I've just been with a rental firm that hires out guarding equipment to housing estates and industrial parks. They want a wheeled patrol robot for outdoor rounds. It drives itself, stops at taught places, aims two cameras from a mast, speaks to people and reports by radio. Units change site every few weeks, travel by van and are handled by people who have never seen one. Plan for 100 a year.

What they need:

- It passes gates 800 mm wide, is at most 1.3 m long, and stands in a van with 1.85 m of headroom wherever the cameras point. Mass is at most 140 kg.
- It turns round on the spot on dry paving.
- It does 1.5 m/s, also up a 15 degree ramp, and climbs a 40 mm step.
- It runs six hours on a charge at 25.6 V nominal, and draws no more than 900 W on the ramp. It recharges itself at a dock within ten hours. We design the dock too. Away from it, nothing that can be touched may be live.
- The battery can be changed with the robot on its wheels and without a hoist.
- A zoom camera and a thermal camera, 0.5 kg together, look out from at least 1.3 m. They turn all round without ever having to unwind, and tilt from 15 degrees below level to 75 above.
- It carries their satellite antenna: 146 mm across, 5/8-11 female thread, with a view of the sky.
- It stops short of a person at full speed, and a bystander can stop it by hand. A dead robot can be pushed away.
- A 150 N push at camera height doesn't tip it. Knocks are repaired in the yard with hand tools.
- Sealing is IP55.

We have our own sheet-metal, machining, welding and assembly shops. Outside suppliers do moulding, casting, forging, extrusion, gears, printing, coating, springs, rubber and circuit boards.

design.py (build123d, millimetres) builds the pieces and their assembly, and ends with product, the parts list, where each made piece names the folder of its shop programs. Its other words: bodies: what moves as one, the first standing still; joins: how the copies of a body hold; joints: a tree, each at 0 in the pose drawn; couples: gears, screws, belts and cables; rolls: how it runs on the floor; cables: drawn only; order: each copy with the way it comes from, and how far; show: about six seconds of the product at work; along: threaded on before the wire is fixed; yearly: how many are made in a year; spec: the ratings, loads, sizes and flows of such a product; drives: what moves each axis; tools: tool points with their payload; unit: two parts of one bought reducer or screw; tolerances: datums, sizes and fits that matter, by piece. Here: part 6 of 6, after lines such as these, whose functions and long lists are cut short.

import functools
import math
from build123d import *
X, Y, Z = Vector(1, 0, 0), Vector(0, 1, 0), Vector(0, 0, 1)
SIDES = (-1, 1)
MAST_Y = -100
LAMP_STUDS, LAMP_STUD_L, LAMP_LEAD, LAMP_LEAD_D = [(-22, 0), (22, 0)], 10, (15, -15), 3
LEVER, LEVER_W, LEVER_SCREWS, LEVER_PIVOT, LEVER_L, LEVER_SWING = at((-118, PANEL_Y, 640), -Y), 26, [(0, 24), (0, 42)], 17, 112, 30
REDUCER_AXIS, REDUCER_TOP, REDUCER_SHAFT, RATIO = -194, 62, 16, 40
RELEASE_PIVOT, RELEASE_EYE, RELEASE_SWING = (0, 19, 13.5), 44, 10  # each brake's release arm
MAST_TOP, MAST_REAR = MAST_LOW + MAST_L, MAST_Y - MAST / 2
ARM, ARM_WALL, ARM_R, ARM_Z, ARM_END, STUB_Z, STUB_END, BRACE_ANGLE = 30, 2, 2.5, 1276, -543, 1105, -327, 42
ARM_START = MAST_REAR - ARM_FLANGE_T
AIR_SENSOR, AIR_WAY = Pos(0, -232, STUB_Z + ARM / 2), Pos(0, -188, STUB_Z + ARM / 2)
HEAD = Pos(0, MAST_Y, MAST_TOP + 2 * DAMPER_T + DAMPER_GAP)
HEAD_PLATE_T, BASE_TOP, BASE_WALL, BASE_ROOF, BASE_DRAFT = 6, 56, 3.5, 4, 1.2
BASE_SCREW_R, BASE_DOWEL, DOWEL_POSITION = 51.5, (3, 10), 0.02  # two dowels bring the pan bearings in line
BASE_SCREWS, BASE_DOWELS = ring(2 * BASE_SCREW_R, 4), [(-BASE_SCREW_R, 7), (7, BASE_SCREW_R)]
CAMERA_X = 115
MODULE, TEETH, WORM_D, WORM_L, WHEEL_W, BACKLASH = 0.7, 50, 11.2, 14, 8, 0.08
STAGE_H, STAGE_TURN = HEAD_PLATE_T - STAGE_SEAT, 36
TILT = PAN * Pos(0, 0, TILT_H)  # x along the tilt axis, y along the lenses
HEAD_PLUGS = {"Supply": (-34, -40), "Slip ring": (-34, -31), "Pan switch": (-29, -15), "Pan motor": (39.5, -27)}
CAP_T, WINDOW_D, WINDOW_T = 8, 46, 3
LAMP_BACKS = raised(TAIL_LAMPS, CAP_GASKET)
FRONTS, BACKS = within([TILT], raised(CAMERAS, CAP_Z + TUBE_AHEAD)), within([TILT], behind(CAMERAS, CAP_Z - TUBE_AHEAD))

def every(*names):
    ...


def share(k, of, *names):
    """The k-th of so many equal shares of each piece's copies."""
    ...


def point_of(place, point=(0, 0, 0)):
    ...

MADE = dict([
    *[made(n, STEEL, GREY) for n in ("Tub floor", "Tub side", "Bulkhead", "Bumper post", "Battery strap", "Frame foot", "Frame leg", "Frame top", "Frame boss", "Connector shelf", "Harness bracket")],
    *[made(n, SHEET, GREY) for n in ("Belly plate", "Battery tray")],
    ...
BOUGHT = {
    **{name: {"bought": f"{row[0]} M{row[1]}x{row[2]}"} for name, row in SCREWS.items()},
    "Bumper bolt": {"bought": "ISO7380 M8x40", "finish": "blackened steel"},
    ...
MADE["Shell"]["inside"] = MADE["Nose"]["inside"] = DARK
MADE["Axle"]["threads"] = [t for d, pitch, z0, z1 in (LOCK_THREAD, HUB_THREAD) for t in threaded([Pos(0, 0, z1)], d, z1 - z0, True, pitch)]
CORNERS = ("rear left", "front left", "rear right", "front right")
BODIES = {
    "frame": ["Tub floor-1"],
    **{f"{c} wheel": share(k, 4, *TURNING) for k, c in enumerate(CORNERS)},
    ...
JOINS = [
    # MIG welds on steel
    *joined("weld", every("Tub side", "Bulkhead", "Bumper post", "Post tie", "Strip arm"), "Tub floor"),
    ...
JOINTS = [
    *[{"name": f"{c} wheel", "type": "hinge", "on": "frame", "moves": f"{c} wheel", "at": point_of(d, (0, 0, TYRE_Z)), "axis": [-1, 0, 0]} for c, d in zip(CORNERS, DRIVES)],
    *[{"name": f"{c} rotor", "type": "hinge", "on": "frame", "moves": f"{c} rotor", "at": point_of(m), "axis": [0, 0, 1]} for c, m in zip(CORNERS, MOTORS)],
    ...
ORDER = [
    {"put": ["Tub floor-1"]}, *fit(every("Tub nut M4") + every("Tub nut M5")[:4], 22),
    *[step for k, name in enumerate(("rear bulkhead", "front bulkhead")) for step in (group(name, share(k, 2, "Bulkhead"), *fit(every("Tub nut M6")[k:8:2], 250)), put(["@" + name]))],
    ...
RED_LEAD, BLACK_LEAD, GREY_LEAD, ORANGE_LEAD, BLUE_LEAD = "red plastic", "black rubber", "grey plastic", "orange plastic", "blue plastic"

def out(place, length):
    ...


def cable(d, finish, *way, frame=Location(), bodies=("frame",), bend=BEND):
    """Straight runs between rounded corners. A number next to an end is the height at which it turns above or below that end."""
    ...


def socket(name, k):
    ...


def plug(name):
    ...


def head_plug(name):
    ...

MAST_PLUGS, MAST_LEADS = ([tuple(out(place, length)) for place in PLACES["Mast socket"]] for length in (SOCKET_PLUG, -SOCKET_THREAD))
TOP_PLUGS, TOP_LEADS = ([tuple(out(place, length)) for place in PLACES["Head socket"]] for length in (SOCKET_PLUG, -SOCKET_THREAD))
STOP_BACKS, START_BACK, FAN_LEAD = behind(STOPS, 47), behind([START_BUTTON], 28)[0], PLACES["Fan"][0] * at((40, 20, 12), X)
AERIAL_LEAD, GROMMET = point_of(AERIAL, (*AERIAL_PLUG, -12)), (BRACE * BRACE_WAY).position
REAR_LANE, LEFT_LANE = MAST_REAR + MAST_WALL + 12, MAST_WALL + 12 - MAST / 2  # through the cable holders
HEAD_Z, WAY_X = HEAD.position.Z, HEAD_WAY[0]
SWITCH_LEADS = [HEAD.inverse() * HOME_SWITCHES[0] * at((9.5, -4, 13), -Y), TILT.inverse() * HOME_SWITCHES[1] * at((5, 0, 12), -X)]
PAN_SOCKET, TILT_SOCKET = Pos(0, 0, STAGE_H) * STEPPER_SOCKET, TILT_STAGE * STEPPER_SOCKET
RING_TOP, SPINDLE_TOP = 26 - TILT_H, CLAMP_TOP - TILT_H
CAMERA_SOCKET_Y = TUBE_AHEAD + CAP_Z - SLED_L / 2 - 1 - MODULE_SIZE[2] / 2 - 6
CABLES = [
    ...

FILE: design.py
    *[cable(3, GREY_LEAD, plug(name), 505, (plug(name)[0], -220, 525), (-55, -300, z), (-55, -390, z), out(lamp * Pos(*LAMP_LEAD), -90), lamp * Pos(*LAMP_LEAD)) for name, lamp, z in zip(("Left tail lamp", "Right tail lamp"), LAMP_BACKS, (522, 528))],
    cable(3, GREY_LEAD, plug("Fan"), 455, (plug("Fan")[0], 220, 455), (-75, 400, 440), out(FAN_LEAD, 35), FAN_LEAD),
    # up the mast
    cable(5, BLACK_LEAD, AERIAL_LEAD, 1288, (82, AERIAL_LEAD[1], 1270), (82, GROMMET.Y - 12, GROMMET.Z - 6), (45, GROMMET.Y, GROMMET.Z), (-9, GROMMET.Y, GROMMET.Z), (-3, STUB_END - 2, STUB_Z), (-3, REAR_LANE + 12, STUB_Z),
          (-3, REAR_LANE, 950), (-3, REAR_LANE, 860), 800, MAST_PLUGS[2]),
    cable(5, BLACK_LEAD, MAST_LEADS[2], 620, 490, socket("Satellite receiver", 2)),
    cable(3, GREY_LEAD, point_of(AIR_SENSOR, (0, 32, 25)), point_of(AIR_WAY, (0, 0, 25)), point_of(AIR_WAY, (0, 0, -ARM / 2)), (3, ARM_START - 10, STUB_Z), (3, REAR_LANE + 3, STUB_Z), (3, REAR_LANE, 950), (3, REAR_LANE, 860), 800, MAST_PLUGS[3]),
    cable(3, GREY_LEAD, MAST_LEADS[3], 670, 610, plug("Air sensor")),
    cable(4, GREY_LEAD, plug("Head"), 600, 665, Vector(MAST_LEADS[1]) - 3 * X),
    cable(5, BLUE_LEAD, socket("Router", 1), 540, 640, MAST_LEADS[4]),
    cable(5, BLUE_LEAD, socket("Router", 6), 540, 640, MAST_LEADS[0]),
    cable(5, ORANGE_LEAD, MAST_PLUGS[1], 770, (LEFT_LANE, MAST_Y - 3, 810), (LEFT_LANE, MAST_Y - 3, MAST_TOP - 160), MAST_TOP - 90, TOP_PLUGS[0]),
    cable(5, BLUE_LEAD, MAST_PLUGS[0], 768, (LEFT_LANE, MAST_Y + 3, 810), (LEFT_LANE, MAST_Y + 3, MAST_TOP - 180), MAST_TOP - 90, TOP_PLUGS[1]),
    cable(5, BLUE_LEAD, MAST_PLUGS[4], 768, (LEFT_LANE + 8, MAST_Y + 3, 815), (LEFT_LANE + 8, MAST_Y + 3, MAST_TOP - 200), MAST_TOP - 90, TOP_PLUGS[2]),
    # in the head
    cable(4, ORANGE_LEAD, TOP_LEADS[0], HEAD_Z - 29, (WAY_X, MAST_Y + 2, HEAD_Z - 10), (WAY_X, MAST_Y + 2, HEAD_Z + 40), HEAD_Z + 40, point_of(HEAD, head_plug("Supply"))),
    *[cable(3, BLUE_LEAD, lead, HEAD_Z - 31, HEAD_Z - 15, point_of(HEAD, (4, 3 * s, -8))) for s, lead in zip(SIDES, TOP_LEADS[1:])],
    cable(3.5, GREY_LEAD, head_plug("Slip ring"), 34, (WAY_X, -2.6, 34), (WAY_X, -2.6, -24), -24, (-4, 0, -8), frame=HEAD),
    cable(2.4, RED_LEAD, PAN_SOCKET, (*HEAD_PLUGS["Pan motor"], STAGE_H), head_plug("Pan motor"), frame=HEAD),
    cable(2, GREY_LEAD, SWITCH_LEADS[0], out(SWITCH_LEADS[0], 6), (-26, -3, 29), 29, head_plug("Pan switch"), frame=HEAD),
    cable(2.4, RED_LEAD, (-3, -3, RING_TOP), SPINDLE_TOP + 3, (-17, -24, -55), (-22, -29.5, -29), out(TILT_SOCKET, 12), TILT_SOCKET, frame=TILT, bodies=("pan body",)),
    cable(2, GREY_LEAD, (0, -4.5, RING_TOP), SPINDLE_TOP + 2, (9, -31, -45), out(SWITCH_LEADS[1], 7), SWITCH_LEADS[1], frame=TILT, bodies=("pan body",)),
    *[cable(3, BLUE_LEAD, (2.5, -2 * s, RING_TOP), SPINDLE_TOP + 7, (28 + 2 * s, -4 - 2 * s, -60), (28 + 2 * s, 14, -40), (28 + 2 * s, 0, -22), (28 + 2 * s, 0, 0), (s * CAMERA_X, 0, 0), (s * CAMERA_X, CAMERA_SOCKET_Y, 0), frame=TILT, bodies=("pan body",) * 4 + ("cameras",)) for s in SIDES],
]

WHEEL_SPEED = 3000 / RATIO * 6  # degrees a second
product = {
    "name": "Wheeled inspection patrol robot",
    "yearly": 100,
    "pieces": {**MADE, **BOUGHT},
    "bodies": BODIES,
    "joins": JOINS,
    "joints": JOINTS,
    "couples": [
        *[{"follows": f"{c} rotor", "drive": f"{c} wheel", "ratio": RATIO * (1 if k < 2 else -1), "between": share(k, 4, "Reducer input", "Reducer output"), "unit": True} for k, c in enumerate(CORNERS)],
        *[{"follows": f"{axis} worm", "drive": axis, "ratio": TEETH, "between": share(k, 2, "Worm", "Worm wheel")} for k, axis in enumerate(("pan", "tilt"))],
        *[{"follows": f"{c} release", "drive": "brake release", "ratio": RELEASE_SWING / LEVER_SWING, "cable": True} for c in CORNERS],
    ],
    "drives": [
        # 0.8 N m rated and 1.5 N m at the driver's current limit, through 40:1 at 92%
        *[{"joint": f"{c} wheel", "by": share(k, 4, "Wheel motor", "Wheel motor rotor"), "rated": 29, "peak": 55, "speed": WHEEL_SPEED, "brake": True} for k, c in enumerate(CORNERS)],
        # 0.14 N m at a creep and half of it at full speed, through a self-locking 50:1 worm at 45%
        *[{"joint": axis, "by": share(k, 2, "Stepper motor", "Stepper shaft"), "rated": 1.6, "peak": 3.1, "speed": speed} for k, (axis, speed) in enumerate((("pan", 60), ("tilt", 40)))],
    ],
    "tools": [{"on": "Front cap-1", "at": point_of(FRONTS[0], (0, 0, CAP_T)), "payload_kg": 0}],
    "rolls": {"along": [0, 1, 0], "wheels": [[f"{c} wheel", tyre] for c, tyre in zip(CORNERS, every("Tyre"))]},
    # each pair of dowel holes is reamed in the set-up that bores its bearing seat
    "tolerances": {name: {"features": [{"at": [x, y, HEAD_PLATE_T + s * BASE_DOWEL[1] / 4], "size": "H7", "position": DOWEL_POSITION} for x, y in BASE_DOWELS]}
                   for s, name in zip(SIDES, ("Head plate", "Head base"))},
    "cables": CABLES,
    "order": ORDER,
    "show": [
        {"move": {"roll": 700, "pan": 40}, "seconds": 1.6},
        {"move": {"pan": 130, "tilt": -20}, "seconds": 1.5},
        {"move": {"pan": 60, "tilt": 60}, "seconds": 2},
        {"move": {"roll": 0, "pan": 0, "tilt": 0}, "seconds": 1.6},
    ],
    "spec": {"grams": 110000, "volts": 25.6, "watts": 900, "ip": 55, "run_hours": 6, "mates": [["Wheel hub-1", "PCD 100"], ["Worm bracket-1", "NEMA 17"]],
             "loads": [{"joint": "rear left wheel", "newton_metres": 55}, {"joint": "tilt", "newton_metres": 3.5}]},
}
